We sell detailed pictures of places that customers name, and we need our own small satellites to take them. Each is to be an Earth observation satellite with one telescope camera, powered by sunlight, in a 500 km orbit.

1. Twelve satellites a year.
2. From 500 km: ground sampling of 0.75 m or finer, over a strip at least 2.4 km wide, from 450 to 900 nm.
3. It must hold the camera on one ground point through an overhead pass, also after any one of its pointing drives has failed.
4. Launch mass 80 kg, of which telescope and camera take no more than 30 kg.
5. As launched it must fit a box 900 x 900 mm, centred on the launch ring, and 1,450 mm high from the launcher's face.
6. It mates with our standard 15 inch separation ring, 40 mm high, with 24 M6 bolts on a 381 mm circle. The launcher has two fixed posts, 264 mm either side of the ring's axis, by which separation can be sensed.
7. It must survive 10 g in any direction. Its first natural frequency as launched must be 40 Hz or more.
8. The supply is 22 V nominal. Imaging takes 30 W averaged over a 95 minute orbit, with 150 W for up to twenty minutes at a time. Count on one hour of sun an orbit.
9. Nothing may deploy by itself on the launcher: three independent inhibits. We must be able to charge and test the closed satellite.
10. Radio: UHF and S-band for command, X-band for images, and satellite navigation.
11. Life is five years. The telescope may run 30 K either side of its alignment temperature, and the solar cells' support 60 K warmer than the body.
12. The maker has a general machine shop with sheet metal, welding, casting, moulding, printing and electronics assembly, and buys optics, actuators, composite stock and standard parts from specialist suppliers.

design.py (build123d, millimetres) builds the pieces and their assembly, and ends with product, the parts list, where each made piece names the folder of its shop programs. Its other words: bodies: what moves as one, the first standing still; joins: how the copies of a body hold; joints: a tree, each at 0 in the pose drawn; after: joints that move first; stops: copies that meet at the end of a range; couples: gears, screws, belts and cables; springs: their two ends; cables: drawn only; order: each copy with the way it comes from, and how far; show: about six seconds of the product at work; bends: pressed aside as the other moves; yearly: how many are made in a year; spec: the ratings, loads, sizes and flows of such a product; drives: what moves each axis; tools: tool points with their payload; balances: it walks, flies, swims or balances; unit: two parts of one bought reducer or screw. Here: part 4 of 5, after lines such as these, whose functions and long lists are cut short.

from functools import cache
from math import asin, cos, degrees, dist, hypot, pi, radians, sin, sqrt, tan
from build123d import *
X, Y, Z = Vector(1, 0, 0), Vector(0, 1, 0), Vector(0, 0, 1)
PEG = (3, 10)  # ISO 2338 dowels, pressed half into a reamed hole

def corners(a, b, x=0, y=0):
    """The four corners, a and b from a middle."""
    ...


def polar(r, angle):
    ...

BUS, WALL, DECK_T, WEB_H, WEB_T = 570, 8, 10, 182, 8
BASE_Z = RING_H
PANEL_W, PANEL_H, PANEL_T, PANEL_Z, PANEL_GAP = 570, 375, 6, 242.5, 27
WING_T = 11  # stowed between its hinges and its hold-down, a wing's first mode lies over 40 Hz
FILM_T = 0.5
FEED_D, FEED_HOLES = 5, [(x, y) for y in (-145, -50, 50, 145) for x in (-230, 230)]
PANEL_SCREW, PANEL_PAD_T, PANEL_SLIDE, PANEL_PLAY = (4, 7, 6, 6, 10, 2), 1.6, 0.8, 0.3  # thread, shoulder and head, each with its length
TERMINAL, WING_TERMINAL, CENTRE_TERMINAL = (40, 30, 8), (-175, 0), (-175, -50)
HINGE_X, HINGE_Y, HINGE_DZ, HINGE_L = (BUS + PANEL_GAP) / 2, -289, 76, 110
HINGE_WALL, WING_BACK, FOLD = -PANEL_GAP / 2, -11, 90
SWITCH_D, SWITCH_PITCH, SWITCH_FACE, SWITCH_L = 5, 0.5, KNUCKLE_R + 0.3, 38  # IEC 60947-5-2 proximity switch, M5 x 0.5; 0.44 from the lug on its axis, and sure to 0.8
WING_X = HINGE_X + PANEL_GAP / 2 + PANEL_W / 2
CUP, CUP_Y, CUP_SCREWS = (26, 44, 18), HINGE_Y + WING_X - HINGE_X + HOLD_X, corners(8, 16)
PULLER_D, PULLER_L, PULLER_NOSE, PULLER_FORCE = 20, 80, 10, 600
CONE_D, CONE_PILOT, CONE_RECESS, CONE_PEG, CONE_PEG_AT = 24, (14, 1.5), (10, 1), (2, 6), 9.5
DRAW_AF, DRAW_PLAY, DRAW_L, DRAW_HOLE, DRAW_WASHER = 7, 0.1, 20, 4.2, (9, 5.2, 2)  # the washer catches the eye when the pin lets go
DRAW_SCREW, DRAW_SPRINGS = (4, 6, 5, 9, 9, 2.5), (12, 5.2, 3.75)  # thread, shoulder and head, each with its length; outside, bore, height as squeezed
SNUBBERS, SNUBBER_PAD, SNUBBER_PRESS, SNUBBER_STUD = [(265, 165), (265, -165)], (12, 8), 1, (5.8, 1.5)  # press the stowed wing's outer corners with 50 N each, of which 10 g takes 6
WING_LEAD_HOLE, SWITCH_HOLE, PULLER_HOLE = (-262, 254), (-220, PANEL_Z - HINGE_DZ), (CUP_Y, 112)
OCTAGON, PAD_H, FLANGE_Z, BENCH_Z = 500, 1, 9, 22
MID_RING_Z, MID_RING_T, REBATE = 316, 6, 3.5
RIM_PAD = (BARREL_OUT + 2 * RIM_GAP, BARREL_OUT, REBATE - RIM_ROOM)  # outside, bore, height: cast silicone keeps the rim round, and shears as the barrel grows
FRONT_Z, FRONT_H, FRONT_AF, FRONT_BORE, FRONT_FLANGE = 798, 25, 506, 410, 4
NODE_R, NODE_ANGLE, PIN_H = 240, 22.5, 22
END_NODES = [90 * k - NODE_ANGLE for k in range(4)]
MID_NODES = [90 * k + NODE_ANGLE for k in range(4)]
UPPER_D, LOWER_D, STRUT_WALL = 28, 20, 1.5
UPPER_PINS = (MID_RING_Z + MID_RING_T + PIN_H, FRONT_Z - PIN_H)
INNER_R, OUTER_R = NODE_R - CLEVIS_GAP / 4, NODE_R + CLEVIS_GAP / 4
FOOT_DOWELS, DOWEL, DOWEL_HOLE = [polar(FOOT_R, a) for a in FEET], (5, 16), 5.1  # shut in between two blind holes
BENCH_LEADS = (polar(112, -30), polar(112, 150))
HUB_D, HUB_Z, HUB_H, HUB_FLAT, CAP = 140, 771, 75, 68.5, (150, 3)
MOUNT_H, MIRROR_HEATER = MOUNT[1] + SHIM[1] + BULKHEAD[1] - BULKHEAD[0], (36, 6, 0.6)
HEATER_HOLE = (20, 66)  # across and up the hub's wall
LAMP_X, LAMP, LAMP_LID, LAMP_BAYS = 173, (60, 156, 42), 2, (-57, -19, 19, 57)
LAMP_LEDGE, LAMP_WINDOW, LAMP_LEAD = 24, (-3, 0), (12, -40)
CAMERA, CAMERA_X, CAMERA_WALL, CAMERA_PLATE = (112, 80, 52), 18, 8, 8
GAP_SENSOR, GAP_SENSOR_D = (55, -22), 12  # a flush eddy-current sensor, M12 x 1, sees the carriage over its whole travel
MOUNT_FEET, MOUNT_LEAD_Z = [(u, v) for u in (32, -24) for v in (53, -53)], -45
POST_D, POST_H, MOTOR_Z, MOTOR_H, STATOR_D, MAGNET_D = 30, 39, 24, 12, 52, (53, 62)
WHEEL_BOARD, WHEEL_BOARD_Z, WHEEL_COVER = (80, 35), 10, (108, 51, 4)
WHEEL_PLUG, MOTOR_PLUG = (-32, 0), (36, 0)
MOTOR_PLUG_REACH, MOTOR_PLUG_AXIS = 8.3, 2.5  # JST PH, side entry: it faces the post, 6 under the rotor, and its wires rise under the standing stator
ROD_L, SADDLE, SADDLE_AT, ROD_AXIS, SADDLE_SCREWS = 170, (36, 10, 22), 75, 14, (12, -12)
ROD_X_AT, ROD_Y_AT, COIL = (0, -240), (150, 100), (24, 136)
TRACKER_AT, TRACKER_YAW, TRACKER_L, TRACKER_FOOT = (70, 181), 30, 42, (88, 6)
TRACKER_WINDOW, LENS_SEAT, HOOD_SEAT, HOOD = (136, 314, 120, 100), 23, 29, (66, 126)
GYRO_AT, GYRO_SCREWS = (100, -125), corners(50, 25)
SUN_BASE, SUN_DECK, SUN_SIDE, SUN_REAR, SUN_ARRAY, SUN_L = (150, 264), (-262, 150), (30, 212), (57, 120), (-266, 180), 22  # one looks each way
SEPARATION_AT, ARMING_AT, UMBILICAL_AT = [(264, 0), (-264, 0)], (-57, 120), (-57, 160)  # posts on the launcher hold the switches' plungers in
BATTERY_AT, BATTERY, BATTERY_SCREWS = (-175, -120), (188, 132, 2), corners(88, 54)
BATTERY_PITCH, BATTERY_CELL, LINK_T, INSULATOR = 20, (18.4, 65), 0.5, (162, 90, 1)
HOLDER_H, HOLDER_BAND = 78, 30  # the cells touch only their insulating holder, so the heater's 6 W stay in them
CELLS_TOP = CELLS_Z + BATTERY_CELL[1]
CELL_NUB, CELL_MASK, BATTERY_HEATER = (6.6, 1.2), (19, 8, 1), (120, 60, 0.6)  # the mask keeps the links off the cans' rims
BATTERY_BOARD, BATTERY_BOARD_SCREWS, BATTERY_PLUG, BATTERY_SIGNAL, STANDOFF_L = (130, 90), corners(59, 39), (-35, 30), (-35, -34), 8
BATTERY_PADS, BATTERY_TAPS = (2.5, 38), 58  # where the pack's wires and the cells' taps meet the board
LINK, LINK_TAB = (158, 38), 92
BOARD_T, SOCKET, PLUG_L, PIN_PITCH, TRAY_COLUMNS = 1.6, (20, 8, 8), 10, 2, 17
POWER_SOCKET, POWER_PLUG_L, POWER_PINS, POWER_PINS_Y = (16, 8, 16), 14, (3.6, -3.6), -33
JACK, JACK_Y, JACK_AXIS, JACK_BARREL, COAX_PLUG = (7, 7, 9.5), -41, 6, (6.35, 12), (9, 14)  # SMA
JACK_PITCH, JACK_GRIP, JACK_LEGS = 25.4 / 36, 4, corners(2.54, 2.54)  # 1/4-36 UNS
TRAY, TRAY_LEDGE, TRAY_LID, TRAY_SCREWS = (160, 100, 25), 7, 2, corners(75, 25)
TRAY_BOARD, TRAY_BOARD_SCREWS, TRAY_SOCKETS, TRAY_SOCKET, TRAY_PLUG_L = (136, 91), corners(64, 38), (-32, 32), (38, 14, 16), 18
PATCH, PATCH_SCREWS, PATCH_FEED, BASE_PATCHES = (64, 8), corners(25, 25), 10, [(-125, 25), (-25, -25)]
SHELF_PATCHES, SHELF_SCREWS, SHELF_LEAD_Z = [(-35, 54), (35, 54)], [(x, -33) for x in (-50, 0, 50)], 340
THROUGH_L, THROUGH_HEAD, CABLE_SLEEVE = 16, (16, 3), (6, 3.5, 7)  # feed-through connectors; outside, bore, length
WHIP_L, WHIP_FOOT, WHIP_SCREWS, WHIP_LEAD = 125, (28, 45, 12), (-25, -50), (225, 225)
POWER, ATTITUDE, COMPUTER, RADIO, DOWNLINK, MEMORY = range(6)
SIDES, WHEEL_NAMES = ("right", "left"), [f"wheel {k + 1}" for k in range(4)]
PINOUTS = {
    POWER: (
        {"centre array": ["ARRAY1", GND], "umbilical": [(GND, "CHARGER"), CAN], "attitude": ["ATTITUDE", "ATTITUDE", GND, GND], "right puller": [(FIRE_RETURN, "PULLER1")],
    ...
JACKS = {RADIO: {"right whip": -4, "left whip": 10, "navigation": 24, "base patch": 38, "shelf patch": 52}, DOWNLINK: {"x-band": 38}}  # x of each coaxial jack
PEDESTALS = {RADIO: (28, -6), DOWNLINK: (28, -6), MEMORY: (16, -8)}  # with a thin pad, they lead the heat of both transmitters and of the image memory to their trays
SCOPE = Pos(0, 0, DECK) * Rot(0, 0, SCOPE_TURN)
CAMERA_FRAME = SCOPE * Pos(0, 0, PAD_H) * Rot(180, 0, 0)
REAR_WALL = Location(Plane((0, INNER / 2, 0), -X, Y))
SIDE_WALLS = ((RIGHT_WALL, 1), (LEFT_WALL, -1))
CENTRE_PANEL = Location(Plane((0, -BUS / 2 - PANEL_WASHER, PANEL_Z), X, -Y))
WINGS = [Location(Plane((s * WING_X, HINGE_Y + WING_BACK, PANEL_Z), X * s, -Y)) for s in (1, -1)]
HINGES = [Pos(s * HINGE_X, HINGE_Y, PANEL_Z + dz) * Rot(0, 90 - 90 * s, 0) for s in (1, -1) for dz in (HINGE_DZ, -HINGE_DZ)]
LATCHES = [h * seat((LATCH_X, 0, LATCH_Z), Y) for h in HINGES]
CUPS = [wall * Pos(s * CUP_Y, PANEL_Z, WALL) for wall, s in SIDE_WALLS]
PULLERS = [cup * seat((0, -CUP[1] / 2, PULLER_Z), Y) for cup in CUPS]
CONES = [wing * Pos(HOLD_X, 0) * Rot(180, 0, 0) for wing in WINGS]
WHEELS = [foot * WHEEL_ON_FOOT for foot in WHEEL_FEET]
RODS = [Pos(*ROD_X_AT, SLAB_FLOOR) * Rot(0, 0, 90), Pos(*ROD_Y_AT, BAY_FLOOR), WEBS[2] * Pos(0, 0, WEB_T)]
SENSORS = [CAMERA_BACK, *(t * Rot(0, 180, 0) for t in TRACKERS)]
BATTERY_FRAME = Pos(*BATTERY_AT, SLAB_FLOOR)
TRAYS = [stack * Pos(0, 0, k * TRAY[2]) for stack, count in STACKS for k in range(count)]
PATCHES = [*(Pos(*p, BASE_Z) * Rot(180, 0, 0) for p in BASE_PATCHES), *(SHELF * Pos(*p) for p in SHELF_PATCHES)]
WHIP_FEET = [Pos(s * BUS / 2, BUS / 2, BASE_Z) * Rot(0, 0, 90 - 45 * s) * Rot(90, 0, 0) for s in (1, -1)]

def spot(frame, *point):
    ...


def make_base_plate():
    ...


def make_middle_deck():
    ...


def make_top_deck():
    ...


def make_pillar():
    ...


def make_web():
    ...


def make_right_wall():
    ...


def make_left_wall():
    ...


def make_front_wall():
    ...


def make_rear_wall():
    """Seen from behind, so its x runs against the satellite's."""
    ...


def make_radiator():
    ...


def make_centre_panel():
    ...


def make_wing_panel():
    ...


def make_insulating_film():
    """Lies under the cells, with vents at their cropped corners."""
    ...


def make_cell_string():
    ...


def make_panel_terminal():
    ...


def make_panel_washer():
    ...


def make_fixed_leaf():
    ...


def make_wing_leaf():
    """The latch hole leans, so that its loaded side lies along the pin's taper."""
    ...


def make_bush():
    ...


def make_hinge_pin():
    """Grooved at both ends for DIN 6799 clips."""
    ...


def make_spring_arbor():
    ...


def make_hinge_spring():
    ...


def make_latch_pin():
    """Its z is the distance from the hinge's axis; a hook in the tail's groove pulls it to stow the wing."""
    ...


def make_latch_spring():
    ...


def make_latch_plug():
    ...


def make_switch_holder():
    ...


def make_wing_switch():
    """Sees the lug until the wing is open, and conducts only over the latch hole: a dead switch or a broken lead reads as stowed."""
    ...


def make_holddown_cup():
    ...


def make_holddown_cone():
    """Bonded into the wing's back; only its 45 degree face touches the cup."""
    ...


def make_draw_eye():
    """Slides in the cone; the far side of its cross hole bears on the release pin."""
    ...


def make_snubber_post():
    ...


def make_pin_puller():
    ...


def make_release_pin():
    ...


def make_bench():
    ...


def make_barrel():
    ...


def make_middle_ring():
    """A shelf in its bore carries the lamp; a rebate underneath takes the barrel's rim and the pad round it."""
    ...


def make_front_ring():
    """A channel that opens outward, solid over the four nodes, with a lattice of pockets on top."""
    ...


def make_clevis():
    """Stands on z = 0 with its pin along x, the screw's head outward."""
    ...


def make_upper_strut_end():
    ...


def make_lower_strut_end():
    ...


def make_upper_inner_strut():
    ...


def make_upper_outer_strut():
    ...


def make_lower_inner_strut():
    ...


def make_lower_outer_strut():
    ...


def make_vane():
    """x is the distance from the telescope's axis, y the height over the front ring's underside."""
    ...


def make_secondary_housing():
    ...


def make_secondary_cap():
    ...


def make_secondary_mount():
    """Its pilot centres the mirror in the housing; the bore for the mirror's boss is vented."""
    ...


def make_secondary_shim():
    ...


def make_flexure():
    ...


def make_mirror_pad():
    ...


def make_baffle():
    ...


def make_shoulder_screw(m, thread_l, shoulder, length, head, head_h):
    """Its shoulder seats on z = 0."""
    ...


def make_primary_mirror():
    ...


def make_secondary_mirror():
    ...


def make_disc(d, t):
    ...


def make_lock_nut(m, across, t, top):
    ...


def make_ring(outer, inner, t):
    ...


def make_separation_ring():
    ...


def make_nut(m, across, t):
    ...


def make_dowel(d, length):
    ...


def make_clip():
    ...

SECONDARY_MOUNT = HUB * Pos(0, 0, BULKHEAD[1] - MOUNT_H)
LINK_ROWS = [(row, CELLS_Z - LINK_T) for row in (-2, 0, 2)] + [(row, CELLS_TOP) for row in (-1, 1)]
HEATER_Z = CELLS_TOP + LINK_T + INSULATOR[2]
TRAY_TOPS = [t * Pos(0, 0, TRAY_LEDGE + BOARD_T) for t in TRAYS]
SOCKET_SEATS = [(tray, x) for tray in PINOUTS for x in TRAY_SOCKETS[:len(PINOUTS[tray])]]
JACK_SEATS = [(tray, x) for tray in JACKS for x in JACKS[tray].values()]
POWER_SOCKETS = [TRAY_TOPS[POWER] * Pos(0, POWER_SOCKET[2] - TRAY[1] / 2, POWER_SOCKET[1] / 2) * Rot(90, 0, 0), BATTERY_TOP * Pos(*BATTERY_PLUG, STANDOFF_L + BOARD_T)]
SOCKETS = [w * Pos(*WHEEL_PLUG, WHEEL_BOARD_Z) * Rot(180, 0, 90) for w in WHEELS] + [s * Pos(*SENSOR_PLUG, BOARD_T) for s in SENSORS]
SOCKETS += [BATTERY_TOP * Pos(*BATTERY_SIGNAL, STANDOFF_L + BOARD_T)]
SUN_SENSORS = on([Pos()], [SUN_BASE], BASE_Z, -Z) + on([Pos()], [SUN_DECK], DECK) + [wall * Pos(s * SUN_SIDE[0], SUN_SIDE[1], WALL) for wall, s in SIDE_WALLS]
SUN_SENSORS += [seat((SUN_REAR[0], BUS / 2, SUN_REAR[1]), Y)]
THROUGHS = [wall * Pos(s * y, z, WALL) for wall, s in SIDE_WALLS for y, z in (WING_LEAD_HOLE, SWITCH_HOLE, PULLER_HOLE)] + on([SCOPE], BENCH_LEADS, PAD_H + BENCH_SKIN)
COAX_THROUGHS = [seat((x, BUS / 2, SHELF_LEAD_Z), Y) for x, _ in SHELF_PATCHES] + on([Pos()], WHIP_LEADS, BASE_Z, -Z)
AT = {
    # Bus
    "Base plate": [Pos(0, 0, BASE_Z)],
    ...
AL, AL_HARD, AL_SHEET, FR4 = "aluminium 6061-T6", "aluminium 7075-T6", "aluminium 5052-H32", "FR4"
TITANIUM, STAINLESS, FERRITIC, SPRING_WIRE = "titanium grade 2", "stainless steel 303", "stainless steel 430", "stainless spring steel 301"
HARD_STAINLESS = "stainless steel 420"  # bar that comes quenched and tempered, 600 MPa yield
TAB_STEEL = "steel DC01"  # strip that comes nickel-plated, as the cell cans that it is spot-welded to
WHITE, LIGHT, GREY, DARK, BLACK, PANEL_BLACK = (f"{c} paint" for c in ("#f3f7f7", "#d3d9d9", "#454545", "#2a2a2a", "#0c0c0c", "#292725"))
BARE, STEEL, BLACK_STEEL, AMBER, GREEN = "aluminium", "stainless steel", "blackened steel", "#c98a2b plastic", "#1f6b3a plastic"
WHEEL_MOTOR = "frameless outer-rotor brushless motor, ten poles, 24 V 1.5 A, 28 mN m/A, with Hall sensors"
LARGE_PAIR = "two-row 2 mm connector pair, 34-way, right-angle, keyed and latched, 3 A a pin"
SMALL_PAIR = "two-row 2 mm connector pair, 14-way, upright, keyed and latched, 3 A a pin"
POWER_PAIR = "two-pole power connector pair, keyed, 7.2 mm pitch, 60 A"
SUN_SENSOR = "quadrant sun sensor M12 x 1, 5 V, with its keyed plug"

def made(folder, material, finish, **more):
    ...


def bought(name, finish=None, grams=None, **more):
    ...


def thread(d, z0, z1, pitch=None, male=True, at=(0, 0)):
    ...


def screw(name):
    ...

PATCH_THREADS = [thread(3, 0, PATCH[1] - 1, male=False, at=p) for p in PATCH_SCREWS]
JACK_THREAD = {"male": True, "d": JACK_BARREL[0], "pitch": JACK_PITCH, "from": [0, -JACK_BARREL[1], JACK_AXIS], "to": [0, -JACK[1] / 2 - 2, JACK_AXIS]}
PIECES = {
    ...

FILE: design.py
    "Focus sensor": bought("flush inductive (eddy-current) gap sensor M12 x 1, 0 to 5 mm on aluminium, 5 V", STEEL, 15, threads=[thread(GAP_SENSOR_D, 0, -CAMERA_PLATE)]),
    "Camera screw": bought("ISO4762 M4x70", STEEL),
    "Sensor board": made("sensor_board", FR4, GREEN),
    "Image sensor": bought("CMOS image sensor, 4096 x 3000 pixels of 3.45 um, four LVDS lanes of 600 Mbit/s and a parallel port, ceramic package", "#30304a plastic", 5),
    "Sensor cover": made("sensor_cover", AL, BLACK),
    "Sensor screw": bought("ISO4762 M3x20", STEEL),
    # Reaction wheels
    "Wheel mount": made("wheel_mount", AL, BARE),
    "Wheel base": made("wheel_base", AL, BARE, threads=[thread(24, POST_H, POST_H - 4.5, 1, male=False)]),
    "Outer race": bought("BEARING 608", STEEL),
    "Inner race": bought("BEARING 608", STEEL),
    "Outer spacer": made("outer_spacer", STAINLESS, STEEL),
    "Inner spacer": made("inner_spacer", STAINLESS, STEEL),
    "Bearing ring": made("bearing_ring", STAINLESS, STEEL, threads=[thread(24, 7, 3, 1)]),
    "Wheel stator": bought(WHEEL_MOTOR, "copper", 95),
    "Wheel magnets": bought(WHEEL_MOTOR, STEEL, 70),
    "Flywheel": made("flywheel", HARD_STAINLESS, STEEL),
    "Trim screw": bought("ISO4026 M3x4", STEEL),
    "Wheel shaft": made("wheel_shaft", STAINLESS, STEEL),
    "Shaft washer": bought("ISO7089 M6", STEEL),
    "Shaft nut": bought("ISO7040 M6", STEEL),
    "Wheel board": made("wheel_board", FR4, GREEN),
    "Wheel board screw": bought("ISO4762 M2.5x8", STEEL),
    "Wheel cover": made("wheel_cover", AL, BLACK),
    "Wheel cover screw": bought("ISO4762 M3x8", STEEL),
    "Wheel screw": bought("ISO4762 M4x16", STEEL),
    "Mount screw": bought("ISO4762 M4x12", STEEL),
    # Torque rods and attitude sensors
    "Rod core": made("rod_core", FERRITIC, STEEL),
    "Rod coil": bought("bonded copper coil 24 V 1.5 W", "copper", 270),
    "Rod saddle": made("rod_saddle", AL, BARE),
    "Saddle screw": bought("ISO4762 M4x30", STEEL),
    "Tracker body": made("tracker_body", AL, BLACK, threads=[thread(35, TRACKER_L, HOOD_SEAT - 1.5, 1.5, male=False), thread(25, LENS_SEAT, 14, 0.75, male=False)]),
    "Tracker hood": made("tracker_hood", AL, BLACK, threads=[thread(35, TRACKER_L - 2.5, HOOD_SEAT, 1.5)]),
    "Tracker lens": bought("camera lens 35 mm f/1.8, M25 x 0.75, focus 22.5 behind its flange", DARK, 60, threads=[thread(25, 0, -7, 0.75)]),
    "Lens shim": made("lens_shim", STAINLESS, STEEL),
    "Tracker wedge": made("tracker_wedge", AL, BARE),
    "Wedge screw": bought("ISO4762 M4x16", STEEL),
    "Tracker screw": bought("ISO4762 M4x14", STEEL),
    "Gyro": bought("three-axis fibre-optic gyro, 5 V 4 W", BLACK, 600),
    "Magnetometer": bought("three-axis fluxgate magnetometer, 5 V 0.3 W", AMBER, 70),
    "Unit screw": bought("ISO4762 M4x12", STEEL),
    "Sun sensor": bought(SUN_SENSOR, "#3a3548 paint", 12, threads=[thread(12, 0, -SUN_L)]),
    "Array sun sensor": bought(SUN_SENSOR + ", black", PANEL_BLACK, 12, threads=[thread(12, 0, -SUN_L)]),
    # Battery, electronics and antennas
    "Battery floor": made("battery_floor", AL_SHEET, BARE),
    "Cell holder": made("cell_holder", "phenolic laminate", "#7a4a22 plastic"),
    "Battery cell": bought("lithium-ion cell 18650 in a steel can, 3.6 V 3 Ah", "#3f8f5a plastic", 47, material=TAB_STEEL),
    "Cell link": made("cell_link", TAB_STEEL, STEEL),
    "Cell mask": made("cell_mask", "PET", "white plastic"),
    "Cell terminal": made("cell_terminal", TAB_STEEL, STEEL),
    "Cell insulator": made("cell_insulator", "PET", "white plastic"),
    "Battery heater": bought("foil heater 24 V 6 W with thermistor, thermostat and thermal fuse", AMBER, 3),
    "Battery lid": made("battery_lid", AL_SHEET, BARE),
    "Standoff": bought("STANDOFF M3x8", STEEL),
    "Battery board": made("battery_board", FR4, GREEN),
    "Battery board screw": bought("ISO4762 M3x8", STEEL),
    "Battery screw": bought("ISO4762 M5x90", STEEL),
    "Power tray": made("power_tray", AL, BARE),
    "Tray": made("tray", AL, BARE),
    "Radio tray": made("radio_tray", AL, BARE),
    "Downlink tray": made("downlink_tray", AL, BARE),
    "Memory tray": made("memory_tray", AL, BARE),
    "Tray lid": made("tray_lid", AL_SHEET, BARE),
    "Power board": made("power_board", FR4, GREEN),
    "Attitude board": made("attitude_board", FR4, GREEN),
    "Computer board": made("computer_board", FR4, GREEN),
    "Radio board": made("radio_board", FR4, GREEN),
    "Memory board": made("memory_board", FR4, GREEN),
    "Downlink board": made("downlink_board", FR4, GREEN),
    "Heat pad": bought("self-adhesive thermal gap pad 36 x 24 x 0.75, 6 W/mK, drawn squeezed", "grey rubber", 2, material="silicone"),
    "Board screw": bought("ISO4762 M3x8", STEEL),
    "Stack screw": bought("ISO4762 M5x110", STEEL),
    "Payload screw": bought("ISO4762 M5x60", STEEL),
    "Tray socket": bought(LARGE_PAIR, STEEL, 9),
    "Tray plug": bought(LARGE_PAIR, DARK, 12),
    "Coaxial jack": bought("SMA right-angle board jack, 50 ohm, 12 GHz", "brass", 4, threads=[JACK_THREAD]),
    "Coaxial plug": bought("SMA cable plug, 50 ohm, 12 GHz", "brass", 3, threads=[thread(JACK_BARREL[0], -JACK_GRIP, 0, JACK_PITCH, male=False)]),
    "Power socket": bought(POWER_PAIR, AMBER, 4),
    "Power plug": bought(POWER_PAIR, AMBER, 4),
    "Socket": bought(SMALL_PAIR, STEEL, 3),
    "Plug": bought(SMALL_PAIR, DARK, 4),
    "Separation switch": bought("plunger separation switch M12 x 1, 28 V 5 A", STEEL, 18, threads=[thread(12, 0, -SUN_L)]),
    "Arming plug": bought("arming connector M12 x 1 with its plug, 28 V 10 A", "#c0281e paint", 25, threads=[thread(12, 0, -SUN_L)]),
    "Umbilical socket": bought("umbilical socket M12 x 1, four poles, 5 A, with its cap", LIGHT, 15, threads=[thread(12, 0, -THROUGH_L)]),
    "Feed-through": bought("miniature feed-through connector M12 x 1, four poles, 5 A, with a keyed plug on each side", LIGHT, 10, threads=[thread(12, 0, -THROUGH_L)]),
    "Coaxial feed-through": bought("coaxial feed-through M12 x 1, 50 ohm, 12 GHz, with a plug on each side", LIGHT, 12, threads=[thread(12, 0, -THROUGH_L)]),
    "Cable sleeve": bought("silicone grommet sleeve 6 x 3.5 x 7", "black rubber", 0.2, material="silicone"),
    "Antenna shelf": made("antenna_shelf", AL_SHEET, WHITE),
    "Shelf screw": bought("ISO4762 M4x10", STEEL),
    "S-band antenna": bought("S-band patch antenna 64 x 64, 50 ohm", WHITE, 90, threads=PATCH_THREADS),
    "Navigation antenna": bought("GNSS patch antenna 64 x 64, 50 ohm", WHITE, 80, threads=PATCH_THREADS),
    "X-band antenna": bought("X-band patch array 64 x 64, 50 ohm", WHITE, 70, threads=PATCH_THREADS),
    "Base antenna screw": bought("ISO4762 M3x16", STEEL),
    "Shelf antenna screw": bought("ISO4762 M3x8", STEEL),
    "Whip foot": made("whip_foot", AL, WHITE),
    "Whip screw": bought("ISO4762 M4x20", STEEL),
    "Whip": bought("base-loaded UHF whip antenna, insulated M6 stud, 50 ohm", LIGHT, 12, threads=[thread(6, 0, -10)]),
}


def copies(name, share=0, of=1):
    """The names of a piece's copies, or of one of several equal shares of them."""
    count = len(AT[name]) // of
    return [f"{name}-{share * count + k + 1}" for k in range(count)]


def place_of(copy):
    name, _, number = copy.rpartition("-")
    return AT[name][int(number) - 1]


def heading(frame, way):
    return [round(v, 5) for v in spot(frame, *way) - frame.position]


def xyz(point):
    return [round(v, 3) for v in point]


# ---- Bodies and joins
WING_FITTINGS = ("Draw washer", "Draw eye", "Draw springs", "Draw screw", "Snubber post", "Snubber pad")
BODIES = {"body": []}
for k, side in enumerate(SIDES):
    shared = [c for name in ("Wing panel", "Wing leaf", "Wing screw", "Holddown cone", "Cone dowel", *WING_FITTINGS) for c in copies(name, k, 2)]
    BODIES[f"{side} wing"] = shared + copies("Bush", k, 3) + [c for name in ("Insulating film", "Cell string", "Panel terminal") for c in copies(name, k + 1, 3)]
    BODIES[f"{side} latch pin"] = copies("Latch pin", k, 2)
    BODIES[f"{side} release pin"] = copies("Release pin", k, 2)
for k, wheel in enumerate(WHEEL_NAMES):
    BODIES[f"rotor {k + 1}"] = [c for name in ("Flywheel", "Trim screw", "Wheel magnets", "Wheel shaft", "Inner race", "Inner spacer", "Shaft washer", "Shaft nut") for c in copies(name, k, 4)]
BODIES["carriage"] = ["Focus carriage-1", "Focus lens-1", "Focus nut-1", *copies("Nut screw"), *copies("Bush", 2, 3)]
BODIES["lead screw"] = ["Lead screw-1"]

TRAY_BOARDS = [f"{name} board-1" for name in ("Power", "Attitude", "Computer", "Radio", "Downlink", "Memory")]
TRAY_COPIES = ["Power tray-1", "Tray-1", "Tray-2", "Radio tray-1", "Downlink tray-1", "Memory tray-1"]
PANELS = ["Centre panel-1", *copies("Wing panel")]
LOWER_STRUTS = copies("Lower inner strut") + copies("Lower outer strut")
UPPER_STRUTS = copies("Upper inner strut") + copies("Upper outer strut")


def joined(how, many, few):
    """Joins equal shares of many copies to each of a few."""
    many, few = (copies(v) if isinstance(v, str) else v for v in (many, few))
    return [[copy, few[k * len(few) // len(many)], how] for k, copy in enumerate(many)]


def clevis_of(end):
    return min(copies("Clevis"), key=lambda clevis: (spot(place_of(clevis), 0, 0, PIN_H) - place_of(end).position).length)


# Every screw is set with thread-locking compound, which is not listed as a join
JOINS = [
    *([end, clevis_of(end), "glue"] for end in copies("Lower strut end") + copies("Upper strut end")),  # bonded once the truss is aligned, which takes out the pins' play
    *joined("glue", "Insulating film", PANELS), *joined("glue", "Cell string", "Insulating film"), *joined("glue", "Panel terminal", PANELS),
    *joined("press", copies("Bush")[:8], "Wing leaf"), *joined("press", copies("Bush")[8:], "Focus carriage"),
    *joined("glue", "Lower strut end", LOWER_STRUTS), *joined("glue", "Upper strut end", UPPER_STRUTS),
    ["Barrel-1", "Bench-1", "glue"], ["Rim pad-1", "Middle ring-1", "glue"], ["Rim pad-1", "Barrel-1", "glue"],
    *joined("glue", "Holddown cone", "Wing panel"), *joined("press", "Cone dowel", "Holddown cone"), *joined("glue", "Snubber pad", "Snubber post"),
    *joined("press", "Web dowel", [f"Web-{k}" for k in (1, 2, 1, 2, 3, 4, 3, 4)]), *joined("press", "Wall dowel", "Base plate"),
    *joined("press", "Leaf dowel", "Fixed leaf"), *joined("press", "Flexure dowel", "Bench"), *joined("glue", ["Convex lens-1", "Concave lens-1"], "Corrector cell"),
    *joined("glue", ["Baffle flange-1", *copies("Baffle stop")], "Baffle"), *joined("glue", "Mirror pad", "Primary mirror"),
    *joined("glue", ["Secondary mirror-1", "Secondary heater-1"], "Secondary mount"), *joined("glue", "Diffuser", "Lamp case"),
    *joined("press", "Guide rod", "Camera housing"), *joined("glue", "Focus lens", "Focus carriage"), *joined("glue", "Filter", "Detector plate"),
    *joined("solder", "Image sensor", "Sensor board"), *joined("solder", "Tray socket", [TRAY_BOARDS[k] for k, _ in SOCKET_SEATS]),
    *joined("solder", "Coaxial jack", [TRAY_BOARDS[k] for k, _ in JACK_SEATS]), *joined("solder", "Power socket", ["Power board-1", "Battery board-1"]),
    *joined("solder", "Socket", [*copies("Wheel board"), *copies("Sensor board"), "Battery board-1"]),
    *joined("glue", "Wheel stator", "Wheel base"), *joined("glue", "Wheel magnets", "Flywheel"), *joined("press", "Wheel shaft", "Flywheel"),
    *joined("glue", "Rod coil", "Rod core"), *joined("glue", "Rod saddle", "Rod core"),
    *joined("glue", "Battery cell", "Cell holder"), *joined("glue", "Battery cell", "Cell mask"), *joined("press", "Standoff", "Battery lid"),
    *joined("weld", "Battery cell", copies("Cell link")[:3]),
    *joined("weld", "Battery cell", [f"Cell {name}" for name in ("terminal-2", "link-4", "link-4", "link-5", "link-5", "terminal-1")]),
    *joined("glue", "Cell insulator", ["Battery floor-1", "Cell link-4"]), ["Battery heater-1", "Cell insulator-2", "glue"],
    *joined("glue", "Cable sleeve", ["Middle ring-1", "Secondary housing-1"]), *joined("glue", "Heat pad", [TRAY_COPIES[k] for k in PEDESTALS]),
]


# ---- Order of assembly
def put(what, way=Z, travel=80):
    """Steps that bring copies in along a way of their own; those that come the same way share a step."""
    steps = {}
    for copy in copies(what) if isinstance(what, str) else what:
        steps.setdefault(tuple(heading(place_of(copy), way)), []).append(copy)
    return [{"put": names, "from": list(direction), "travel": travel} for direction, names in steps.items()]


def unit(names, frame, way=Z, travel=80):
    """One step for the parts of a bought unit, or for a group."""
    return [{"put": names, "from": heading(frame, way), "travel": travel}]


def group(name, steps, frame=Pos(), way=Z, travel=120):
    """Built aside, then brought in."""
    return [{"group": name, "steps": steps}, *unit([f"@{name}"], frame, way, travel)]


def connector(k):
    return unit([f"Socket-{k + 1}", f"Plug-{k + 1}"], SOCKETS[k])


def wheel_steps(k):
    mine, w = lambda name: copies(name, k, 4), WHEELS[k]
    bearing = lambda j: unit([mine("Outer race")[j], mine("Inner race")[j]], w)
    rotor = put(mine("Flywheel")) + put(mine("Wheel shaft"), -Z) + put(mine("Wheel magnets"), -Z) + put(mine("Trim screw"), Z, 20)
    steps = put(mine("Wheel base")) + bearing(0) + put(mine("Outer spacer")) + put(mine("Inner spacer")) + bearing(1) + put(mine("Bearing ring"))
    steps += group(f"wheel board {k + 1}", put(mine("Wheel board")) + connector(k), w) + put(mine("Wheel board screw")) + put(mine("Wheel stator"))
    steps += group(f"wheel rotor {k + 1}", rotor, w) + put(mine("Shaft washer")) + put(mine("Shaft nut"))
    steps += put(mine("Wheel cover")) + put(mine("Wheel cover screw")) + put(mine("Wheel mount"), -Z) + put(mine("Wheel screw"))
    return group(f"wheel unit {k + 1}", steps, travel=200) + put(mine("Mount screw"))


def rod_steps(k):
    mine = lambda name: copies(name, k, 3)
    steps = put(mine("Rod core")) + put(mine("Rod coil"), Z, 200) + put(mine("Rod saddle")[:1], Y) + put(mine("Rod saddle")[1:], -Y)
    return group(f"torque rod {k + 1}", steps, RODS[k]) + put(mine("Saddle screw"))


def sensor_steps(k):
    mine = lambda name: copies(name, k, 3)
    steps = put(mine("Sensor board")) + put(mine("Image sensor")) + connector(4 + k)
    return group(f"sensor {k + 1}", steps, SENSORS[k]) + put(mine("Sensor cover")) + put(mine("Sensor screw"))


def tracker_steps(k):
    mine = lambda name: copies(name, k, 2)
    steps = put(mine("Tracker body")) + put(mine("Lens shim")) + put(mine("Tracker lens")) + put(mine("Tracker hood")) + sensor_steps(k + 1)
    return group(f"star tracker {k + 1}", steps, way=-Z, travel=250) + put(mine("Tracker screw"))


def tray_steps(k):
    pairs = [(f"Tray socket-{j}", f"Tray plug-{j}") for j, (tray, _) in enumerate(SOCKET_SEATS, 1) if tray == k]
    pairs += [("Power socket-1", "Power plug-1")] * (k == POWER)
    jacks = [j for j, (tray, _) in enumerate(JACK_SEATS, 1) if tray == k]
    board = put([TRAY_BOARDS[k]]) + [step for pair in pairs for step in unit(list(pair), TRAYS[k])]
    board += put([f"Coaxial jack-{j}" for j in jacks]) + put([f"Coaxial plug-{j}" for j in jacks])
    pad = [f"Heat pad-{j}" for j, tray in enumerate(PEDESTALS, 1) if tray == k]
    return put([TRAY_COPIES[k]]) + put(pad) + group(f"tray board {k + 1}", board) + put(copies("Board screw", k, 6))


def strut_steps(tubes, ends):
    """Each strut is bonded aside, then lowered into its clevis; the outer ones come on the slant, past the inner."""
    steps = []
    for k, tube in enumerate(tubes):
        foot, head = sorted((place_of(end).position for end in copies(ends, k, 8)), key=lambda p: p.Z)
        along = Z.cross(foot).normalized()
        way = (Z + along * along.dot(head - foot) / abs(along.dot(head - foot))).normalized() if "outer" in tube else Z
        steps += group(f"bonded {tube}", put([tube]) + put(copies(ends, k, 8), -Z), way=way, travel=150)
    return steps


def wing_steps(k):
    mine, steps = lambda name: copies(name, k, 2), []
    for j in (2 * k, 2 * k + 1):
        own, h = lambda name: copies(name, j, 4), HINGES[j]
        leaf = put(own("Wing leaf")) + put(copies("Bush", j, 6))
        hinge = put(own("Fixed leaf")) + put(own("Leaf dowel"), -Z) + group(f"wing leaf {j + 1}", leaf, h, X) + group(f"hinge spring {j + 1}", put(own("Spring arbor")) + put(own("Hinge spring")), h, X + Y)
        hinge += put(own("Hinge pin"), Z, 130) + put(own("Pin clip"), -X) + put(own("Stop screw")) + put(own("Stop nut"))
        hinge += put(mine("Switch holder")) + put(mine("Wing switch")) + put(mine("Switch nut")) if j % 2 else put(mine("Latch pin")) + put(mine("Latch spring")) + put(mine("Latch plug"))
        steps += group(f"hinge {j + 1}", hinge, h, X) + put(own("Leaf screw"))
    cone = put(mine("Holddown cone")) + put(mine("Cone dowel"), -Z)
    panel = put(mine("Wing panel")) + put(mine("Draw washer")) + group(f"cone {k + 1}", cone, CONES[k]) + cell_steps(k + 1)
    panel += [step for name in WING_FITTINGS[1:] for step in put(mine(name))]
    cup = put(mine("Holddown cup")) + unit(mine("Pin puller") + mine("Release pin"), PULLERS[k], -Z)
    return group(f"hold-down {k + 1}", cup, CUPS[k]) + put(mine("Cup screw")) + steps + group(f"wing {k + 1}", panel, WINGS[k]) + put(mine("Wing screw"))


def cell_steps(k):
    return put(copies("Insulating film", k, 3)) + put(copies("Cell string", k, 3)) + put(copies("Panel terminal", k, 3), -Z)


def each(*names):
    return [step for name in names for step in put(name)]


def nodes(k):
    return put(copies("Node screw", k, 4))


def clevises(k):
    return put(copies("Clevis", k, 4))


def wall_steps():
    """Each wall comes with its sensors and connectors; their leads have a service loop, and are plugged as the wall is offered up."""
    suns, throughs = copies("Sun sensor"), copies("Feed-through")
    rear = put("Rear wall") + put(suns[4:]) + each("Arming plug", "Umbilical socket") + put(copies("Coaxial feed-through")[:2])
    steps = put("Front wall") + group("rear wall", rear, REAR_WALL) + put("End wall screw")
    for k, (side, (wall, _)) in enumerate(zip(SIDES, SIDE_WALLS)):
        steps += group(f"{side} wall", put(f"{side.title()} wall") + put([suns[2 + k], *throughs[3 * k:3 * k + 3]]), wall)
    return steps + each("Side wall screw", "Corner screw", "Radiator", "Radiator screw")


def assembly_order():
    corrector = each("Corrector cell", "Convex lens", "Lens spacer", "Concave lens", "Lens ring")
    baffle = put("Baffle") + [s for stop in copies("Baffle stop") for s in put([stop], Z, 340)] + put("Baffle flange", -Z)
    primary = put("Primary mirror") + put("Mirror pad", -Z) + put("Flexure", -Z) + put("Pad screw")
    lamp = each("Lamp case", "Diffuser") + put("Lamp board", -Z) + each("Lamp board screw", "Lamp lid", "Lamp lid screw")
    middle = put("Middle ring") + put(["Cable sleeve-1"]) + group("lamp", lamp) + put("Lamp foot screw") + clevises(1) + clevises(2) + put("Middle clevis screw") + put(copies("Clevis nut", 1, 2))
    secondary = put("Secondary mount") + put("Secondary mirror", -Z) + put("Secondary heater")
    spider = put("Secondary housing") + put(["Cable sleeve-2"]) + put("Secondary shim", -Z) + group("secondary", secondary, way=-Z) + each("Secondary screw", "Secondary cap", "Cap screw") + put("Vane", X) + put("Vane hub screw")
    front = put("Front ring") + group("spider", spider) + put("Vane ring screw") + clevises(3) + put("Front clevis screw")
    telescope = put("Bench") + put(copies("Feed-through")[6:]) + put("Flexure dowel") + group("corrector", corrector) + put("Corrector screw") + group("baffle", baffle) + put("Baffle screw")
    telescope += group("primary", primary, travel=600) + put("Flexure screw") + clevises(0) + put("Bench clevis screw") + put(copies("Clevis nut", 0, 2)) + put("Barrel", Z, 600)
    telescope += strut_steps(LOWER_STRUTS, "Lower strut end") + nodes(0) + group("middle ring", middle, travel=350) + nodes(1)
    telescope += strut_steps(UPPER_STRUTS, "Upper strut end") + nodes(2) + group("front ring", front) + nodes(3) + [{"put": copies("Rim pad"), "in_place": "poured"}] + each("Bracket", "Bracket screw", "Slide screw")

    carriage = put("Focus carriage") + put(copies("Bush", 2, 3)) + put("Focus lens", -Z)
    drive = put("Detector plate") + put("Filter", -Z) + unit(["Focus motor-1", "Lead screw-1", "Focus nut-1"], CAMERA_FRAME) + put("Motor screw")
    drive += group("focus carriage", carriage, CAMERA_FRAME, -Z) + each("Nut screw", "Focus sensor") + sensor_steps(0)
    camera = put("Camera housing") + put("Guide rod") + group("focus drive", drive, CAMERA_FRAME) + put("Spring plunger")
    dowels = copies("Web dowel")
    web = lambda k, low: put([f"Web-{k}"]) + put(dowels[low:low + 2], -Z) + put(dowels[low + 4:low + 6])
    pillars, upper_screws, lower_screws = copies("Pillar"), copies("Pillar screw", 0, 2), copies("Pillar screw", 1, 2)
    top = put("Top deck") + group("right upper web", web(3, 8) + rod_steps(2), way=-Z) + group("left upper web", web(4, 10), way=-Z) + put("Deck screw") + put(["Sun sensor-2"])
    top += put("Tracker wedge", -Z) + put("Wedge screw")
    top += put(pillars[2:], -Z) + put(upper_screws[2:]) + put("Foot dowel") + group("telescope", telescope) + put("Foot screw") + group("camera", camera, CAMERA_FRAME, Z, 250) + put("Camera screw") + tracker_steps(0) + tracker_steps(1)

    middle_deck = put("Middle deck") + group("rear lower web", web(1, 0), way=-Z) + group("front lower web", web(2, 2), way=-Z)
    middle_deck += put("Lower web screw") + put(pillars[:2], -Z) + put(upper_screws[:2]) + rod_steps(1) + each("Gyro", "Magnetometer", "Unit screw")
    middle_deck += tray_steps(DOWNLINK) + tray_steps(MEMORY) + put(["Tray lid-2"]) + put("Payload screw")

    links, terminals = copies("Cell link"), copies("Cell terminal")
    floor = put("Battery floor") + put(["Cell insulator-1"])
    board = put("Battery board") + connector(7) + unit(["Power socket-2", "Power plug-2"], Pos())
    lid = put("Battery lid") + put("Standoff", -Z) + group("battery board", board) + put("Battery board screw")
    battery = put("Cell holder") + unit(copies("Battery cell"), Pos()) + put(copies("Cell mask")[::2], -Z) + put(copies("Cell mask")[1::2])
    battery += put(links[:3], -Z) + put(links[3:] + terminals) + put(["Cell insulator-2"]) + put("Battery heater")
    battery += group("battery floor", floor, way=-Z) + group("battery lid", lid)
    base = put("Base plate") + put(["S-band antenna-1", "Navigation antenna-1"]) + put("Base antenna screw") + [s for k in range(4) for s in wheel_steps(k)] + rod_steps(0)
    base += group("battery", battery, travel=200) + put("Battery screw") + [s for k in range(4) for s in tray_steps(k)] + put(["Tray lid-1"]) + put("Stack screw", Z, 130)
    base += put(["Sun sensor-1"]) + put("Separation switch") + put(copies("Coaxial feed-through")[2:]) + put("Wall dowel")

    stack = top + group("middle level", middle_deck, way=-Z, travel=250) + put("Upper web screw") + put(lower_screws[2:])
    stack += group("base level", base, way=-Z, travel=250) + put("Base web screw") + put(lower_screws[:2]) + put("Separation ring", -Z) + put("Ring screw")
    shelf = put("Antenna shelf") + put(["S-band antenna-2", "X-band antenna-1"]) + put("Shelf antenna screw")
    centre = each("Centre panel", "Array sun sensor") + cell_steps(0)
    order = group("stack", stack) + wall_steps() + group("antenna shelf", shelf, way=Y) + put("Shelf screw")
    order += put("Whip foot", -Y) + each("Whip screw", "Whip", "Panel washer") + group("centre panel", centre, CENTRE_PANEL) + each("Panel pad", "Panel screw")
    return order + wing_steps(0) + wing_steps(1)


# ---- Harness
# Array rail: 12 strings, 26 V at 28 C and 22 V at 80 C, 6 A in all; string leads to three terminals with blocking diodes, and on to
#   three step-up trackers on the power board, which charge the pack to 25.2 V from a hot array too.
# Battery rail: 6S8P, 22 V, 24 Ah, 18 A, through the battery board's 20 A fuse and its protection switches, which its own processor closes,
#   and a 60 A connector pair. The umbilical charges it on the ground (3 A) and carries CAN.
# Firing rail: 22 V, 3 A, from a 5 A fuse through the contacts of the arming plug and the right separation switch to a transistor and fuse for each
#   pin puller (2 A, fired in turn), and back through the left separation switch: three inhibits in series, one of them in the return.
# The same three contacts hold the logic's supply open, and with it every outlet: they are the stop circuit, and cut every drive.
# Switched and fused 22 V from the power board: attitude 7 A, payload 7 A, radio 0.5 A, heaters 0.4 A, and the lamp, 0.1 A,
#.
# Armed and fused 22 V, 2 A: the wing switches (0.25 A fuses on the computer board) and the 5 V converter, 3 A, for computer and radio.
#   The other boards make their own logic rails.
# Wheel motors and their Hall sensors: a wheel board each (1.5 A peak), fed with 22 V and CAN by the attitude board.
# Torque rods: three bridges on the attitude board, which also reads gyro, magnetometer and trackers.
# Focus stepper (0.67 A), focus sensor and image sensor (2.4 Gbit/s over LVDS): memory board. Wing switches and sun sensors: computer board.
# Coaxial lines: S-band, navigation and whips to SMA jacks on the radio board, X-band to one on the downlink board.
# A lead that leaves the bus is parted at a feed-through connector.
# The lacing that ties the harness down every 50 to 100 mm is not drawn, nor are the service loops or the thermal blankets
BEND = 4  # bend radius in cable diameters
SLAB_LANE, BAY_LANE = 200, 325


def to(**coordinates):
    return coordinates


def over(point):
    return to(x=point.X, y=point.Y)


def lead(d, *way, body="body", finish="white plastic"):
    """A cable through points, or through moves from the point before, with its corners rounded."""
    points = []
    for p in way:
        points.append(Vector(*(p.get(axis, old) for axis, old in zip("xyz", points[-1]))) if isinstance(p, dict) else Vector(p))
    runs = [(b - a).normalized() for a, b in zip(points, points[1:])]
    through = [(points[0], runs[0])]
    for corner, u, v in zip(points[1:], runs, runs[1:]):
        back = max(BEND * d * tan(radians(u.get_angle(v)) / 2), 1)
        through += [(corner - u * back, u), (corner + v * back, v)]
    through.append((points[-1], runs[-1]))
    return {"d": d, "finish": finish, "through": [[body, xyz(p), xyz(u)] for p, u in through]}


def pin(tray, name, out=0):
    """Where a lead leaves its plug on a tray, behind its own pins."""
    if name in JACKS.get(tray, ()):
        return spot(TRAY_TOPS[tray], JACKS[tray][name], JACK_Y - JACK_BARREL[1] - COAX_PLUG[1] - out, JACK_AXIS)
    x, pinout = next((x, pinout) for x, pinout in zip(TRAY_SOCKETS, PINOUTS[tray]) if name in pinout)
    first = sum(map(len, list(pinout.values())[:list(pinout).index(name)]))
    return spot(TRAY_TOPS[tray], x + (first + (len(pinout[name]) - TRAY_COLUMNS) / 2) * PIN_PITCH, -TRAY[1] / 2 - TRAY_PLUG_L - out, TRAY_SOCKET[2] / 2)


def riser(tray, name, z):
    """Out of a tray in the slab, and up to a lane."""
    return [pin(tray, name), pin(tray, name, 16 + 10 * (RADIO - tray)), to(z=z)]


def into(frame, z, run, at=(0, 0)):
    """A last straight run along a frame's z, ending at that height."""
    return [spot(frame, *at, z + run), spot(frame, *at, z)]


def from_above(frame, z, at=(0, 0)):
    end = spot(frame, *at, z)
    return [over(end), end]


def inner_end(through, run=20):
    return into(through, -THROUGH_L, -run)


def outer_end(through):
    return spot(through, 0, 0, THROUGH_HEAD[1])


def into_payload(tray, name):
    return [over(pin(tray, name, 30)), pin(tray, name, 30), pin(tray, name)]


def jumper(a, from_name, b, to_name):
    return lead(3, pin(a, from_name), pin(a, from_name, 14), pin(b, to_name, 14), pin(b, to_name))

def wing_leads(k):
    """Array, wing switch and pin puller, inside and outside the wall. The array's lead crosses the hinge line in a slack loop."""
    s, side, (array, switch, puller) = 1 - 2 * k, SIDES[k], THROUGHS[3 * k:3 * k + 3]
    (y, z), x, back = WING_LEAD_HOLE, WING_X + WING_TERMINAL[0] - TERMINAL[0] / 2, HINGE_Y + WING_BACK + TERMINAL[2] / 2
    loop = lead(3, outer_end(array), to(x=s * (BUS / 2 + THROUGH_HEAD[1] + 1)))
    loop["through"] += [[f"{side} wing", p, [s, 0, 0]] for p in ([s * (x - 36), back + 2, z], [s * x, back, PANEL_Z])]
    tail, foot = spot(LATCHES[2 * k + 1], 0, 0, SWITCH_FACE + SWITCH_L), spot(PULLERS[k], 0, 0, -PULLER_L)
    return [
        lead(3, *riser(POWER, f"{side} array", BAY_LANE + 10), to(x=s * 150, y=-60), to(y=-175), to(x=s * 240), to(y=y), *inner_end(array, 29)), loop,
        lead(1.5, *riser(COMPUTER, f"{side} wing", SLAB_LANE + 2), to(x=s * 170), to(y=SWITCH_HOLE[0]), to(x=s * 249), *inner_end(switch)),
        lead(1.5, outer_end(switch), to(x=tail.X), to(z=tail.Z), tail),
        lead(1.5, *riser(POWER, f"{side} puller", SLAB_LANE - 2), to(x=s * 160, y=40), to(y=CUP_Y), to(x=s * 249), *inner_end(puller)),
        lead(1.5, outer_end(puller), over(foot), foot),
    ]


def string_leads(panel, t, body, terminal):
    ends = [(x, y, terminal[0] + x / abs(x) * TERMINAL[0] / 2, terminal[1] + y / 14) for x, y in FEED_HOLES]
    return [lead(1, *(spot(panel, *p) for p in ((x, y, t + FILM_T), (x, y, -1), (tx + x / 25, ty, -1), (tx, ty, -1))), body=body, finish="black plastic") for x, y, tx, ty in ends]


def battery_leads():
    top, board_top = CELLS_TOP + LINK_T, BATTERY[2] + HOLDER_H + STANDOFF_L + BOARD_T
    high, low, heater = board_top + 18, board_top + 10, HEATER_Z + 1
    ways = [(3, (x, y / abs(y) * 69.5, top), (x, y / abs(y) * 69.5, high), (x, y, high), (x, y, board_top)) for x, y in corners(*BATTERY_PADS)]
    ways += [(1, (LINK_TAB, y, z), (100, y, z), (100, y, low), (BATTERY_TAPS, y / 2, low), (BATTERY_TAPS, y / 2, board_top)) for row, link in LINK_ROWS for y, z in [(row * BATTERY_PITCH, link + LINK_T / 2)]]
    ways += [(1.5, (30, BATTERY_HEATER[1] / 2, heater), (30, 75, heater), (30, 75, low), (30, BATTERY_PADS[1], low), (30, BATTERY_PADS[1], board_top))]
    return [lead(d, *(spot(BATTERY_FRAME, *p) for p in points), finish="red plastic") for d, *points in ways]


def wheel_lead(k):
    w, (x, y) = WHEELS[k], WHEEL_PLUG
    outside = spot(w, -92, y, MOUNT_LEAD_Z)
    return lead(3, *riser(ATTITUDE, WHEEL_NAMES[k], SLAB_LANE - 4 * k), over(outside), outside, spot(w, x, y, MOUNT_LEAD_Z), spot(w, x, y, WHEEL_BOARD_Z - SOCKET[2] - PLUG_L))


def motor_lead(w):
    """Phases and Hall sensors, from the stator to the board under it."""
    low, mouth = WHEEL_BOARD_Z + BOARD_T + MOTOR_PLUG_AXIS, MOTOR_PLUG[0] - MOTOR_PLUG_REACH
    return lead(1.5, *(spot(w, x, MOTOR_PLUG[1], z) for x, z in ((20, MOTOR_Z), (20, low), (mouth, low))), finish="black plastic")


def heater_lead():
    """Up inside the barrel, along a strut and a vane, and into the secondary housing."""
    inward, (y, z), lane = -Vector(*polar(UPPER_D / 2 + 2, 135)), HEATER_HOLE, BENCH_Z + 20
    foot, head = Vector(*polar(INNER_R, MID_NODES[1]), UPPER_PINS[0]), Vector(*polar(INNER_R, END_NODES[2]), UPPER_PINS[1])
    way = [(*BENCH_LEADS[1], lane), (*polar(195, 120), lane), (*polar(195, 120), UPPER_PINS[0]), *(foot + (head - foot) * t + inward for t in (0.2, 0.88))]
    way += [(*polar(198, 160), FRONT_Z - 6), (-186, 8, FRONT_Z - 6), (-170, 3, FRONT_Z + 3), (-120, 3, FRONT_Z + 3), (-88, y, HUB_Z + z), (-30, y, HUB_Z + z), (-10, 0, HUB_Z + z)]
    return lead(1.5, outer_end(THROUGHS[7]), *(spot(SCOPE, *p) for p in way), spot(SECONDARY_MOUNT, -10, 0, MOUNT_H + MIRROR_HEATER[2]), finish="black plastic")


def lamp_lead():
    hole, lane = (LAMP_X + LAMP_LEAD[0], LAMP_LEAD[1]), BENCH_Z + 20
    way = [(*BENCH_LEADS[0], lane), (*polar(195, -12), lane), (*polar(195, -12), MID_RING_Z - 40), (*hole, MID_RING_Z - 15), (*hole, MID_RING_Z + MID_RING_T + LAMP_LEDGE)]
    return lead(2, outer_end(THROUGHS[6]), *(spot(SCOPE, *p) for p in way), finish="black plastic")


def whip_leads(k):
    s, foot, through = 1 - 2 * k, WHIP_FEET[k], COAX_THROUGHS[2 + k]
    under = [spot(foot, x, y, -s * z) for x, y, z in ((-50, -14, 28), (-6, -14, 28), (16, 0, 28), (16, 0, 3))]
    inside = lead(2.5, *riser(RADIO, f"{SIDES[k]} whip", SLAB_LANE + 5), to(x=s * 175, y=25), to(y=WHIP_LEAD[1]), *from_above(through, -THROUGH_L))
    return [inside, lead(2.5, outer_end(through), to(z=BASE_Z - 14), *under)]


def shelf_leads(k, *start):
    stub, through = spot(PATCHES[2 + k], 0, 0, -14), COAX_THROUGHS[k]
    return [lead(2.5, *start, to(x=stub.X, y=60), *inner_end(through)[1:]), lead(2.5, outer_end(through), over(stub), stub)]


def harness():
    tip, coil = SOCKET[2] + PLUG_L, (ROD_AXIS + COIL[0] / 2, (0, 57))
    cables = battery_leads() + string_leads(CENTRE_PANEL, PANEL_T, "body", CENTRE_TERMINAL) + [heater_lead(), lamp_lead()]
    for k, (side, s) in enumerate(zip(SIDES, (1, -1))):
        tracker, sun = into(SOCKETS[5 + k], tip, 14), into(SUN_SENSORS[2 + k], -SUN_L, -18)
        cables += [*string_leads(WINGS[k], WING_T, f"{side} wing", WING_TERMINAL), *wing_leads(k), *whip_leads(k)]
        cables += [
            lead(2, *riser(POWER, f"{side} separation", SLAB_LANE + 16), to(x=s * 225), *from_above(AT["Separation switch"][k], -SUN_L)),
            lead(2, *riser(COMPUTER, f"{side} sun", SLAB_LANE - 22), over(sun[0]), *sun),
            lead(3, *riser(ATTITUDE, f"{side} tracker", BAY_LANE - 5), over(tracker[0]), *tracker),
        ]
    rod_z, rear_sun, array_sun = into(RODS[2], coil[0], 20, coil[1]), into(SUN_SENSORS[4], -SUN_L, -20), into(AT["Array sun sensor"][0], -SUN_L, -30)
    arming, umbilical = into(AT["Arming plug"][0], -SUN_L, -20), inner_end(AT["Umbilical socket"][0])
    gyro, compass = (into(AT[name][0] * Pos(0, 0, h / 2) * Rot(-90, 0, 0), w / 2 + 10, 20) for name, w, h in (("Gyro", 70, 60), ("Magnetometer", 30, 22)))
    power_tip = POWER_SOCKET[2] + POWER_PLUG_L
    return cables + [
        *(wheel_lead(k) for k in range(4)), *map(motor_lead, WHEELS),
        *(jumper(POWER, name, tray, "power") for name, tray in (("attitude", ATTITUDE), ("computer", COMPUTER), ("radio", RADIO))),
        jumper(COMPUTER, "attitude", ATTITUDE, "computer"), jumper(MEMORY, "downlink", DOWNLINK, "memory"),
        lead(5, *into(POWER_SOCKETS[0], power_tip, 46)[::-1], to(z=SLAB_LANE - 6), to(y=-30), *from_above(POWER_SOCKETS[1], power_tip), finish="red plastic"),
        lead(2.5, *riser(POWER, "battery", SLAB_LANE - 12), *from_above(SOCKETS[7], tip)),
        lead(3, *riser(POWER, "centre array", PANEL_Z + CENTRE_TERMINAL[1]), to(x=CENTRE_TERMINAL[0], y=-60), spot(CENTRE_PANEL, *CENTRE_TERMINAL, -TERMINAL[2])),
        lead(2, *riser(POWER, "arming", SLAB_LANE), to(x=ARMING_AT[0]), over(arming[0]), *arming),
        lead(2.5, *riser(POWER, "umbilical", SLAB_LANE - 4), to(x=UMBILICAL_AT[0]), over(umbilical[0]), *umbilical),
        lead(1.5, *riser(POWER, "heater", BAY_LANE + 20), *from_above(THROUGHS[7], -THROUGH_L), finish="black plastic"),
        lead(2, *riser(POWER, "lamp", BAY_LANE - 10), to(x=40), *from_above(THROUGHS[6], -THROUGH_L), finish="black plastic"),
        lead(2, *riser(COMPUTER, "base sun", SLAB_LANE - 18), to(x=SUN_BASE[0]), *from_above(SUN_SENSORS[0], -SUN_L)),
        lead(2, *riser(COMPUTER, "deck sun", BAY_LANE + 30), to(y=SUN_DECK[1]), *from_above(SUN_SENSORS[1], -SUN_L)),
        lead(2, *riser(COMPUTER, "rear sun", SLAB_LANE - 26), to(x=SUN_REAR[0]), over(rear_sun[0]), *rear_sun),
        lead(2, *riser(COMPUTER, "array sun", SUN_ARRAY[1]), to(x=-160), to(y=array_sun[0].Y), *array_sun),
        lead(2, *riser(ATTITUDE, "rod x", SLAB_LANE - 10), to(x=-57), *from_above(RODS[0], *coil)),
        lead(2, *riser(ATTITUDE, "rod y", BAY_LANE - 30), to(x=ROD_Y_AT[0]), *from_above(RODS[1], *coil)),
        lead(2, *riser(ATTITUDE, "rod z", BAY_LANE - 25), over(rod_z[0]), *rod_z),
        lead(3, *riser(ATTITUDE, "gyro", BAY_LANE - 20), to(x=GYRO_AT[0]), over(gyro[0]), *gyro),
        lead(2, *riser(ATTITUDE, "magnetometer", BAY_LANE - 35), over(compass[0]), *compass),
        lead(4, *riser(POWER, "memory", BAY_LANE - 15), *into_payload(MEMORY, "power"), finish="red plastic"),
        lead(3, *riser(COMPUTER, "memory", BAY_LANE - 10), *into_payload(MEMORY, "computer")),
        lead(4, *into(SOCKETS[4], tip, 30)[::-1], *into_payload(MEMORY, "camera")),
        lead(2.5, *into(AT["Focus motor"][0], 32, 30)[::-1], *into_payload(MEMORY, "focus motor")),
        lead(2, *into(AT["Focus sensor"][0], 10, 60)[::-1], *into_payload(MEMORY, "focus sensor")),
        lead(2.5, pin(RADIO, "base patch"), pin(RADIO, "base patch", 14), to(z=110), to(x=BASE_PATCHES[0][0], y=BASE_PATCHES[0][1], z=85), spot(PATCHES[0], 0, 0, -14)),
        lead(2.5, *riser(RADIO, "navigation", SLAB_LANE - 30), *from_above(PATCHES[1], -14)),
        *shelf_leads(0, *riser(RADIO, "shelf patch", SHELF_LEAD_Z)),
        *shelf_leads(1, pin(DOWNLINK, "x-band"), pin(DOWNLINK, "x-band", 16), to(z=SHELF_LEAD_Z), to(y=30)),
    ]


CABLES = harness()

if __name__ == "__main__":
    assembly = Compound(children=[
        *[place * make_base_plate() for place in AT["Base plate"]],  # Base plate
        *[place * make_middle_deck() for place in AT["Middle deck"]],  # Middle deck
        *[place * make_top_deck() for place in AT["Top deck"]],  # Top deck
        *[place * make_web() for place in AT["Web"]],  # Web
        *[place * make_dowel(*PEG) for place in AT["Web dowel"]],  # Web dowel
        *[place * make_dowel(*PEG) for place in AT["Wall dowel"]],  # Wall dowel
        *[place * make_pillar() for place in AT["Pillar"]],  # Pillar
        *[place * screw("Pillar screw") for place in AT["Pillar screw"]],  # Pillar screw
        *[place * make_right_wall() for place in AT["Right wall"]],  # Right wall
        *[place * make_left_wall() for place in AT["Left wall"]],  # Left wall
        *[place * make_front_wall() for place in AT["Front wall"]],  # Front wall
        *[place * make_rear_wall() for place in AT["Rear wall"]],  # Rear wall
        *[place * make_radiator() for place in AT["Radiator"]],  # Radiator
        *[place * make_separation_ring() for place in AT["Separation ring"]],  # Separation ring
        *[place * screw("Ring screw") for place in AT["Ring screw"]],  # Ring screw
        *[place * screw("Base web screw") for place in AT["Base web screw"]],  # Base web screw
        *[place * screw("Lower web screw") for place in AT["Lower web screw"]],  # Lower web screw
        *[place * screw("Upper web screw") for place in AT["Upper web screw"]],  # Upper web screw
        *[place * screw("Deck screw") for place in AT["Deck screw"]],  # Deck screw
        *[place * screw("End wall screw") for place in AT["End wall screw"]],  # End wall screw
        *[place * screw("Side wall screw") for place in AT["Side wall screw"]],  # Side wall screw
        *[place * screw("Corner screw") for place in AT["Corner screw"]],  # Corner screw
        *[place * screw("Radiator screw") for place in AT["Radiator screw"]],  # Radiator screw
        *[place * make_centre_panel() for place in AT["Centre panel"]],  # Centre panel
        *[place * make_wing_panel() for place in AT["Wing panel"]],  # Wing panel
        *[place * make_insulating_film() for place in AT["Insulating film"]],  # Insulating film
        *[place * make_cell_string() for place in AT["Cell string"]],  # Cell string
        *[place * make_panel_terminal() for place in AT["Panel terminal"]],  # Panel terminal
        *[place * make_panel_washer() for place in AT["Panel washer"]],  # Panel washer
        *[place * make_ring(PANEL_SCREW[4], PANEL_SCREW[2], PANEL_PAD_T) for place in AT["Panel pad"]],  # Panel pad
        *[place * make_shoulder_screw(*PANEL_SCREW) for place in AT["Panel screw"]],  # Panel screw
        *[place * make_fixed_leaf() for place in AT["Fixed leaf"]],  # Fixed leaf
        *[place * make_wing_leaf() for place in AT["Wing leaf"]],  # Wing leaf
        *[place * make_bush() for place in AT["Bush"]],  # Bush
        *[place * make_hinge_pin() for place in AT["Hinge pin"]],  # Hinge pin
        *[place * make_clip() for place in AT["Pin clip"]],  # Pin clip
        *[place * make_spring_arbor() for place in AT["Spring arbor"]],  # Spring arbor
        *[place * make_hinge_spring() for place in AT["Hinge spring"]],  # Hinge spring
        *[place * screw("Leaf screw") for place in AT["Leaf screw"]],  # Leaf screw
        *[place * make_dowel(*PEG) for place in AT["Leaf dowel"]],  # Leaf dowel
        *[place * screw("Wing screw") for place in AT["Wing screw"]],  # Wing screw
        *[place * screw("Stop screw") for place in AT["Stop screw"]],  # Stop screw
        *[place * make_nut(4, 7, 2) for place in AT["Stop nut"]],  # Stop nut
        *[place * make_latch_pin() for place in AT["Latch pin"]],  # Latch pin
        *[place * make_latch_spring() for place in AT["Latch spring"]],  # Latch spring
        *[place * make_latch_plug() for place in AT["Latch plug"]],  # Latch plug
        *[place * make_wing_switch() for place in AT["Wing switch"]],  # Wing switch
        *[place * make_switch_holder() for place in AT["Switch holder"]],  # Switch holder
        *[place * make_nut(SWITCH_D, 8, 2.5) for place in AT["Switch nut"]],  # Switch nut
        *[place * make_holddown_cup() for place in AT["Holddown cup"]],  # Holddown cup
        *[place * make_holddown_cone() for place in AT["Holddown cone"]],  # Holddown cone
        *[place * make_dowel(*CONE_PEG) for place in AT["Cone dowel"]],  # Cone dowel
        *[place * make_draw_eye() for place in AT["Draw eye"]],  # Draw eye
        *[place * make_ring(*DRAW_WASHER) for place in AT["Draw washer"]],  # Draw washer
        *[place * make_ring(*DRAW_SPRINGS) for place in AT["Draw springs"]],  # Draw springs
        *[place * make_shoulder_screw(*DRAW_SCREW) for place in AT["Draw screw"]],  # Draw screw
        *[place * make_snubber_post() for place in AT["Snubber post"]],  # Snubber post
        *[place * make_disc(*SNUBBER_PAD) for place in AT["Snubber pad"]],  # Snubber pad
        *[place * screw("Cup screw") for place in AT["Cup screw"]],  # Cup screw
        *[place * make_pin_puller() for place in AT["Pin puller"]],  # Pin puller
        *[place * make_release_pin() for place in AT["Release pin"]],  # Release pin
        *[place * make_bench() for place in AT["Bench"]],  # Bench
        *[place * make_disc(*DOWEL) for place in AT["Foot dowel"]],  # Foot dowel
        *[place * screw("Foot screw") for place in AT["Foot screw"]],  # Foot screw
        *[place * make_barrel() for place in AT["Barrel"]],  # Barrel
        *[place * make_middle_ring() for place in AT["Middle ring"]],  # Middle ring
        *[place * make_ring(*RIM_PAD) for place in AT["Rim pad"]],  # Rim pad
        *[place * make_front_ring() for place in AT["Front ring"]],  # Front ring
        *[place * make_clevis() for place in AT["Clevis"]],  # Clevis
        *[place * screw("Bench clevis screw") for place in AT["Bench clevis screw"]],  # Bench clevis screw
        *[place * screw("Middle clevis screw") for place in AT["Middle clevis screw"]],  # Middle clevis screw
        *[place * make_lock_nut(5, 8, 4.7, 6.2) for place in AT["Clevis nut"]],  # Clevis nut
        *[place * screw("Front clevis screw") for place in AT["Front clevis screw"]],  # Front clevis screw
        *[place * screw("Node screw") for place in AT["Node screw"]],  # Node screw
        *[place * make_lower_inner_strut() for place in AT["Lower inner strut"]],  # Lower inner strut
        *[place * make_lower_outer_strut() for place in AT["Lower outer strut"]],  # Lower outer strut
        *[place * make_upper_inner_strut() for place in AT["Upper inner strut"]],  # Upper inner strut
        *[place * make_upper_outer_strut() for place in AT["Upper outer strut"]],  # Upper outer strut
        *[place * make_lower_strut_end() for place in AT["Lower strut end"]],  # Lower strut end
        *[place * make_upper_strut_end() for place in AT["Upper strut end"]],  # Upper strut end
        *[place * make_vane() for place in AT["Vane"]],  # Vane
        *[place * screw("Vane hub screw") for place in AT["Vane hub screw"]],  # Vane hub screw
        *[place * screw("Vane ring screw") for place in AT["Vane ring screw"]],  # Vane ring screw
        *[place * make_secondary_housing() for place in AT["Secondary housing"]],  # Secondary housing
        *[place * make_secondary_cap() for place in AT["Secondary cap"]],  # Secondary cap
        *[place * screw("Cap screw") for place in AT["Cap screw"]],  # Cap screw
        *[place * make_secondary_shim() for place in AT["Secondary shim"]],  # Secondary shim
        *[place * make_secondary_mount() for place in AT["Secondary mount"]],  # Secondary mount
        *[place * screw("Secondary screw") for place in AT["Secondary screw"]],  # Secondary screw
        *[place * make_secondary_mirror() for place in AT["Secondary mirror"]],  # Secondary mirror
        *[place * make_ring(*MIRROR_HEATER) for place in AT["Secondary heater"]],  # Secondary heater
        *[place * make_primary_mirror() for place in AT["Primary mirror"]],  # Primary mirror
        *[place * make_flexure() for place in AT["Flexure"]],  # Flexure
        *[place * make_dowel(*PEG) for place in AT["Flexure dowel"]],  # Flexure dowel
        *[place * make_mirror_pad() for place in AT["Mirror pad"]],  # Mirror pad
        *[place * screw("Pad screw") for place in AT["Pad screw"]],  # Pad screw
        *[place * screw("Flexure screw") for place in AT["Flexure screw"]],  # Flexure screw
        *[place * make_baffle() for place in AT["Baffle"]],  # Baffle
